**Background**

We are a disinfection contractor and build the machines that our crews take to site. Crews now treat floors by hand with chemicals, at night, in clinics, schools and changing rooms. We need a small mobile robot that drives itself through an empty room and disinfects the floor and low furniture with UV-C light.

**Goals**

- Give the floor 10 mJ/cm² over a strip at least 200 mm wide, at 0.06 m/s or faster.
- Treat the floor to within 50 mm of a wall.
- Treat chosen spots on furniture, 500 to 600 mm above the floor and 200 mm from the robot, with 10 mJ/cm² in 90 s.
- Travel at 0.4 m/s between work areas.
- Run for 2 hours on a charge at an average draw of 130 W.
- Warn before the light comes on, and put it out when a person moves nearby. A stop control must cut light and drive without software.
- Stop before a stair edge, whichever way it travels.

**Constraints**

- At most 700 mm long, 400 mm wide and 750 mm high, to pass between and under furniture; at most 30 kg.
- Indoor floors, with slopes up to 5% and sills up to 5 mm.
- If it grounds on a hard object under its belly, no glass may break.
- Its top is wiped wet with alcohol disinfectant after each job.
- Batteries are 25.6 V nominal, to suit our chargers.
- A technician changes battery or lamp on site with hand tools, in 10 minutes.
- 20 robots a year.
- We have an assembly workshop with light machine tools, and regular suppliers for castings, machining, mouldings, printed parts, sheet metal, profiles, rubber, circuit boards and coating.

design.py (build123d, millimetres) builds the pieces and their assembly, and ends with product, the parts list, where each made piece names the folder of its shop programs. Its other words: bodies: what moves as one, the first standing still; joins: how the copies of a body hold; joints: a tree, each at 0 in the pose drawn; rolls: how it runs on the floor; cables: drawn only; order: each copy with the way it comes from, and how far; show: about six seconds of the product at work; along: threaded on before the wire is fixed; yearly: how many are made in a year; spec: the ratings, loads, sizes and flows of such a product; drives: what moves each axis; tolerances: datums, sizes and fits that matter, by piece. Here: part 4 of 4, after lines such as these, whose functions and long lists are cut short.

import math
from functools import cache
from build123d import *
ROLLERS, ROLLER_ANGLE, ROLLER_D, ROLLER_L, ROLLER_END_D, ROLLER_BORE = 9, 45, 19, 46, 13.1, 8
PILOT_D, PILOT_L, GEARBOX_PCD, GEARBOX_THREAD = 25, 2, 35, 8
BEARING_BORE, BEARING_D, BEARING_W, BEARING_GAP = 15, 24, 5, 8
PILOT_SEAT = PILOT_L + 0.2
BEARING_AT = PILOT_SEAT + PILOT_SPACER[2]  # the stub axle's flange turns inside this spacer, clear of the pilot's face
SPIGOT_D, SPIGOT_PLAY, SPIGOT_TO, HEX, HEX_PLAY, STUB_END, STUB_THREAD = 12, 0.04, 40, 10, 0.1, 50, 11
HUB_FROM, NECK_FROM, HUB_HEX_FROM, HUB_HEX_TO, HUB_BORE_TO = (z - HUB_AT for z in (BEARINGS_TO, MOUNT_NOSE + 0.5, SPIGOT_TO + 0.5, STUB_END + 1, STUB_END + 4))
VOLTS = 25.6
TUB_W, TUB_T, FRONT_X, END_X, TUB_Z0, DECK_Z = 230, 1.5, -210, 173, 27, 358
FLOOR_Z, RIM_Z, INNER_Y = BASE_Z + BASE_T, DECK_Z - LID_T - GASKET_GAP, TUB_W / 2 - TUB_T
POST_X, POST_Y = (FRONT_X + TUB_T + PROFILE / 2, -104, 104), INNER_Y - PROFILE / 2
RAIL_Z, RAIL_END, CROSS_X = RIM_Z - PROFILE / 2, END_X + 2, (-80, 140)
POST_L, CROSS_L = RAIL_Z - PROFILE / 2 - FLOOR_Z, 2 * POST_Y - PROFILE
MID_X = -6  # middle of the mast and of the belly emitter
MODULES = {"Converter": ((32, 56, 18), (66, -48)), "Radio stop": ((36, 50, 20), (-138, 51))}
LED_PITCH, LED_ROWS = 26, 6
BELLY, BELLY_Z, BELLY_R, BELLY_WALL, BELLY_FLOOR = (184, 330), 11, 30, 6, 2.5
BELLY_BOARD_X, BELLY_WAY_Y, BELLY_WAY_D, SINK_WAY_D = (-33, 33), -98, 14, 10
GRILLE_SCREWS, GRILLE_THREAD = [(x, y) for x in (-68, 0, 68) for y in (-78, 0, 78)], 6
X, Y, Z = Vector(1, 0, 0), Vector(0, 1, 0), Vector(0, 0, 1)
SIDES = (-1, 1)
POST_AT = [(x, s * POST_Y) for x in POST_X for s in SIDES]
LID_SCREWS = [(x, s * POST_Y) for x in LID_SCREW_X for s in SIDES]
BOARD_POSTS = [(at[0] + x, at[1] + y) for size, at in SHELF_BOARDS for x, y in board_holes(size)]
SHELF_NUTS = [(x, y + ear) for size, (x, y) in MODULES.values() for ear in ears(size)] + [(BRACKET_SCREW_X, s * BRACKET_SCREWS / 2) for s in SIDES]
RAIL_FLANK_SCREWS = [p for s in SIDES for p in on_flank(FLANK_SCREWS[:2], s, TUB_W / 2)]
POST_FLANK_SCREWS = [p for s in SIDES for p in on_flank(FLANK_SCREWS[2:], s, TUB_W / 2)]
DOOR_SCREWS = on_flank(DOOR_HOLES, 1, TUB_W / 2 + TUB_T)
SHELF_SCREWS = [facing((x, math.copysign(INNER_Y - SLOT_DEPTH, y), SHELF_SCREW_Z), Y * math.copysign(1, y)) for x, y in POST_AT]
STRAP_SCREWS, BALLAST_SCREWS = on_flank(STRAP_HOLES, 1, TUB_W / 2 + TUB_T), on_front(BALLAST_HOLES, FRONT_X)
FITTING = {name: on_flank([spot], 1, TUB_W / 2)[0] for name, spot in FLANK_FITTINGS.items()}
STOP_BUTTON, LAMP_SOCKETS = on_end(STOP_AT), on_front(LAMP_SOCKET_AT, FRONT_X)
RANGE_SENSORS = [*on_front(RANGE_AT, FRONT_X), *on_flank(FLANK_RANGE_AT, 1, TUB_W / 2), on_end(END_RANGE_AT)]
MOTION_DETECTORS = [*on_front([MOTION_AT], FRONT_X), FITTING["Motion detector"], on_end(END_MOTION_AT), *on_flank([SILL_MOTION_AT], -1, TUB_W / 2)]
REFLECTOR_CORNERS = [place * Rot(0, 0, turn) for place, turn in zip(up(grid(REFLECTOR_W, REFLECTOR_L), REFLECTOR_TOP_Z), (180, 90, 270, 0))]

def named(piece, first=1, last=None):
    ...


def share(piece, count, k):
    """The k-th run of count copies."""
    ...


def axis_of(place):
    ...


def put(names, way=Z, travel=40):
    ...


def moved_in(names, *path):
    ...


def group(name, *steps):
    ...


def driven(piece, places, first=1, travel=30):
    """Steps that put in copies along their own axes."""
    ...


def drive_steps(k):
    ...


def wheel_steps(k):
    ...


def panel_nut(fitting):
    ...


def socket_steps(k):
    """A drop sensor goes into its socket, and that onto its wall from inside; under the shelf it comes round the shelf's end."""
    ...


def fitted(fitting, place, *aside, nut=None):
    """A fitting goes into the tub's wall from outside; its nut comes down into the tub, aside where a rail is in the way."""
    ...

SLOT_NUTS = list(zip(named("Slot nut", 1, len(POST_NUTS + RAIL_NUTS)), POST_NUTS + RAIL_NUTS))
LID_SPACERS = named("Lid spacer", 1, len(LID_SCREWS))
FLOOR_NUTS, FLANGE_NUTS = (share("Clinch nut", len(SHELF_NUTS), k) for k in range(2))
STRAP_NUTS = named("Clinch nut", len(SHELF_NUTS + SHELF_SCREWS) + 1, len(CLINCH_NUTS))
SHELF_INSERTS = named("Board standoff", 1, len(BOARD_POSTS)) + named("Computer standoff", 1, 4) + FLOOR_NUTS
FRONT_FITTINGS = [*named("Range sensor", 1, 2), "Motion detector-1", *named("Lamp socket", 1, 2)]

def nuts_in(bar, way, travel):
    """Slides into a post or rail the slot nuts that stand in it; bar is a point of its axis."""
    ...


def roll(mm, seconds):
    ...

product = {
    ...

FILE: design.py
    "tolerances": {
        "Hub": {"general": "ISO 2768-mK", "features": [{"at": [SPIGOT_D / 2, 0, HUB_FROM + 5], "size": "H8"}]},
        "Stub axle": {"general": "ISO 2768-fH", "features": [{"at": [BEARING_BORE / 2, 0, BEARING_AT + 2], "size": "js6"}]},
        "Motor mount": {"general": "ISO 2768-mK", "features": [{"at": [BEARING_D / 2, 0, BEARING_AT + 2], "size": "JS7"}, {"at": [PILOT_D / 2, 0, PILOT_SEAT - 1], "size": "H7"}]},
        "Roller": {"features": [{"at": [ROLLER_END_D / 2 - 1, 0, s * ROLLER_L / 2], "place": 0.25} for s in SIDES]},
        "Roller bush": {"general": "ISO 2768-fH"}, "Roller axle": {"general": "ISO 2768-fH"}},
    "order": [
        {"put": ["Base plate-1"]},
        *(step for k in range(4) for step in drive_steps(k)),
        group("belly emitter", "Belly heat sink-1", put(named("Thermal pad", 1, 2), -Z), put(named("LED board", 1, 2), -Z), put(named("LED board screw", 1, 12), -Z)),
        put("@belly emitter", -Z), put(named("Belly screw", 1, 4), -Z),
        *(step for k in range(2) for step in (group(f"pane {k + 1}", f"Belly window-{k + 1}", put(f"Pane gasket-{2 * k + 1}"), put(f"Pane gasket-{2 * k + 2}", -Z)), put(f"@pane {k + 1}", -Z))),
        put("Belly grille-1", -Z), put(named("Grille screw", 1, len(GRILLE_SCREWS)), -Z),
        group("belly tray", "Belly tray-1", put(named("Tray sleeve", 1, 4))), put("@belly tray", -Z), put(named("Belly screw", 5, 8), -Z),
        put("Battery tray-1", Z, 80), put(named("Strap anchor", 1, 2) + named("Cable bush", 1, 2)), put(named("Anchor screw", 1, 2), Z, 150),
        put(named("Post", 1, len(POST_AT)), Z, 150), put(named("Post bolt", 1, len(POST_AT)), -Z), *(step for at in POST_AT for step in nuts_in(at, Z, POST_L)),
        group("shelf", "Shelf-1", put(SHELF_INSERTS, -Z), *(put(name, -axis_of(place), 10) for name, place in zip(FLANGE_NUTS, SHELF_SCREWS)), put(named("Shelf grommet", 1, 3)),
              put(["Power board-1", "Controller board-1", *named("Driver board", 1, 2), "Computer-1", *(f"{name}-1" for name in MODULES)]),
              put(named("Board screw", 1, len(BOARD_POSTS)) + named("Computer screw", 1, 4)),
              group("camera", "Camera bracket-1", put("Depth camera-1", -X), put(named("Camera screw", 1, 2), X)), put("@camera", Z, 80),
              put(named("Module screw", 1, len(SHELF_NUTS)), Z, 70)),
        put("@shelf", Z, 160), *driven("Shelf screw", SHELF_SCREWS),
        group("right rail", "Right rail-1", *nuts_in((0, POST_Y, RAIL_Z), -X, 400)),
        group("top frame", "Left rail-1", *nuts_in((0, -POST_Y, RAIL_Z), -X, 400), put(named("Cross rail", 1, 2), Y), put(named("Rail bolt", 1, 2), -Y),
              *(put(f"Slot nut-{len(SLOT_NUTS) + k}", Y, CROSS_L) for k in (1, 3, 2)), put("@right rail", Y), put(named("Rail bolt", 3, 4), Y), put("Lid switch-1", X), put(named("Switch screw"), X),
              group("lid socket", "Socket plate-1", put("Lid socket-1", -X), put("Switch nut-3", X)), put("@lid socket", -X, 60), put(named("Socket plate screw", 1, 2), -X)),
        put("@top frame"), put(named("Rail bolt", 5, 4 + len(POST_AT))),
        *(step for k in range(4) for step in wheel_steps(k)),
        group("front wall", "Front wall-1", *socket_steps(0), *socket_steps(1), put(FRONT_FITTINGS, -X, 50), put([panel_nut(name) for name in FRONT_FITTINGS], X, 50),
              put("Ballast-1", X), put(named("Ballast screw", 1, 2), -X), put(named("Lock nut", 5, 6), X)),
        put("@front wall", -X, 80), put(named("Wall screw", 1, 4), -X),
        put("Wrapper-1", Z, RIM_Z), *driven("Flank screw", RAIL_FLANK_SCREWS + POST_FLANK_SCREWS),
        *socket_steps(4), *socket_steps(5), *fitted("Range sensor-5", RANGE_SENSORS[4]), *(step for k in (2, 3, 6, 7) for step in socket_steps(k)),
        *(step for k in (2, 3) for step in fitted(f"Range sensor-{k + 1}", RANGE_SENSORS[k])),
        *(step for k in (1, 2) for step in fitted(f"Motion detector-{k + 1}", MOTION_DETECTORS[k])), put("Motion detector-4", -Y), put(panel_nut("Motion detector-4"), Y, TUB_W + 20),
        *(step for name in ("Charge socket", "Wi-Fi aerial") for step in fitted(f"{name}-1", FITTING[name])), *fitted("Aerial-1", FITTING["Aerial"], X * -40),
        *fitted("Stop button-1", STOP_BUTTON, nut="Switch nut-1"), *fitted("Main switch-1", FITTING["Main switch"], X * -45, nut="Switch nut-2"),
        put(["Fan filter-1", "Warning light-2"], Y), moved_in("Fan-2", Y * -25, Z * 120),
        put(named("Filter screw", 1, 4), Y), *(moved_in(name, Y * -20, Z * 120) for name in named("Lock nut", 1, 4)), put(["Warning light-1", "Placard-1"], -Y), put("End label-1", X),
        put("Lamp tray-1", -X), put(named("Tray washer", 1, 2), -X, 100), put(named("Tray screw", 1, 2), -X, 100),
        group("hood", "Hood-1", put(named("Hood insert", 1, 2), -X), put(named("Reflector insert", 1, 4), -Z), put(named("Roof grommet", 1, 2), -Z),
              group("reflector", "Reflector-1", put(named("Corner tape", 1, len(REFLECTOR_CORNERS))), put("Lamp holder-1", -Z), put(named("Lamp screw", 1, 2)),
                    # In service the lamp snaps out of its clip, which stays
                    group("lamp", "UV lamp-1", put("Lamp clip-1", -Y, 60)), moved_in("@lamp", Y * -10, Z * -40), put(named("Lamp screw", 3))),
              put("@reflector", -Z, 70), put(named("Reflector screw", 1, 4), -Z)),
        moved_in("@hood", Z * 28, X * -110), put(named("Hood screw", 1, 2), -X), put(named("Lamp plug", 1, 2), -X),
        group("mast", "Mast housing-1", put("Quartz window-1", Y), put("Roof seal-1", -Z, 270),
              group("emitter", "Mast heat sink-1", put("Thermal pad-3", Y), put("LED board-3", Y), put(named("LED board screw", 13, 18), Y)), put("@emitter", -Y, 60), put(named("Sink screw", 1, 4), Y),
              group("foot", "Mast foot-1", put("Bore plug-1"), put("Fan lead plug-1", -Y)), put("@foot", -Z, 60), put(named("Housing screw", 1, 3), -X), put(named("Housing screw", 4, 6), X),
              put(["Mast cover-1", "Ribbed head-1"], -Y), put(named("Cover screw", 1, 6), -Y), put("Fan-1", -Y), put(named("Fan screw", 1, 4), -Y)),
        group("lid", "Lid-1", put(["Lid gasket-1", "Backing plate-1", "Display-1"], -Z), put(LID_SPACERS, -Z), put("@mast"), put(named("Foot bolt", 1, 4), -Z),
              moved_in("Laser scanner-1", Y * -100), put(named("Scanner screw", 1, 4), -Z), put(["Panel bezel-1", "Display pane-1", "Deck label-1"]),
              put(named("Display screw", 1, 4) + named("Panel button", 1, 2)), put([panel_nut(name) for name in named("Panel button", 1, 2)], -Z), put([*named("Panel lead clip", 1, 2), "Loom clip-1"], -Z)),
        moved_in("Lid plug-1", X * -20, Z * 70), put("@lid", Z, 60), put(named("Lid screw", 1, len(LID_SCREWS))),
        put("Battery-1", Y, 280), put(["Main fuse-1", "Battery plug-1"], Y),
        *(group(f"strap {k + 1}", f"Battery strap-{k + 1}", put(STRAP_NUTS[2 * k:2 * k + 2], -Y), put(share("Strap pad", 2, k), -Z)) for k in range(2)),
        group("door", "Battery door-1", put(share("Strap pad", 2, 2), -Y), put("@strap 1", -Y), put("@strap 2", -Y), put(named("Strap screw", 1, len(STRAP_SCREWS)), Y)),
        put("@door", Y, 280), put(named("Door screw", 1, len(DOOR_SCREWS)), Y)],
    "show": [{"light": True, "seconds": 0.5}, roll(600, 2.5), roll(0, 2.5), {"light": False, "seconds": 0.5}],
    "spec": {"grams": 24000, "size": [597, 353, 672], "volts": VOLTS, "watts": 130, "run_hours": 2,
             # The whole robot rides on a hard thing under one bar of the grille.
             "loads": [{"on": "Belly grille-1", "newtons": 260, "way": Z, "at": Vector(MID_X + BELLY_BOARD_X[1], LED_PITCH, BELLY_Z)}]},
}
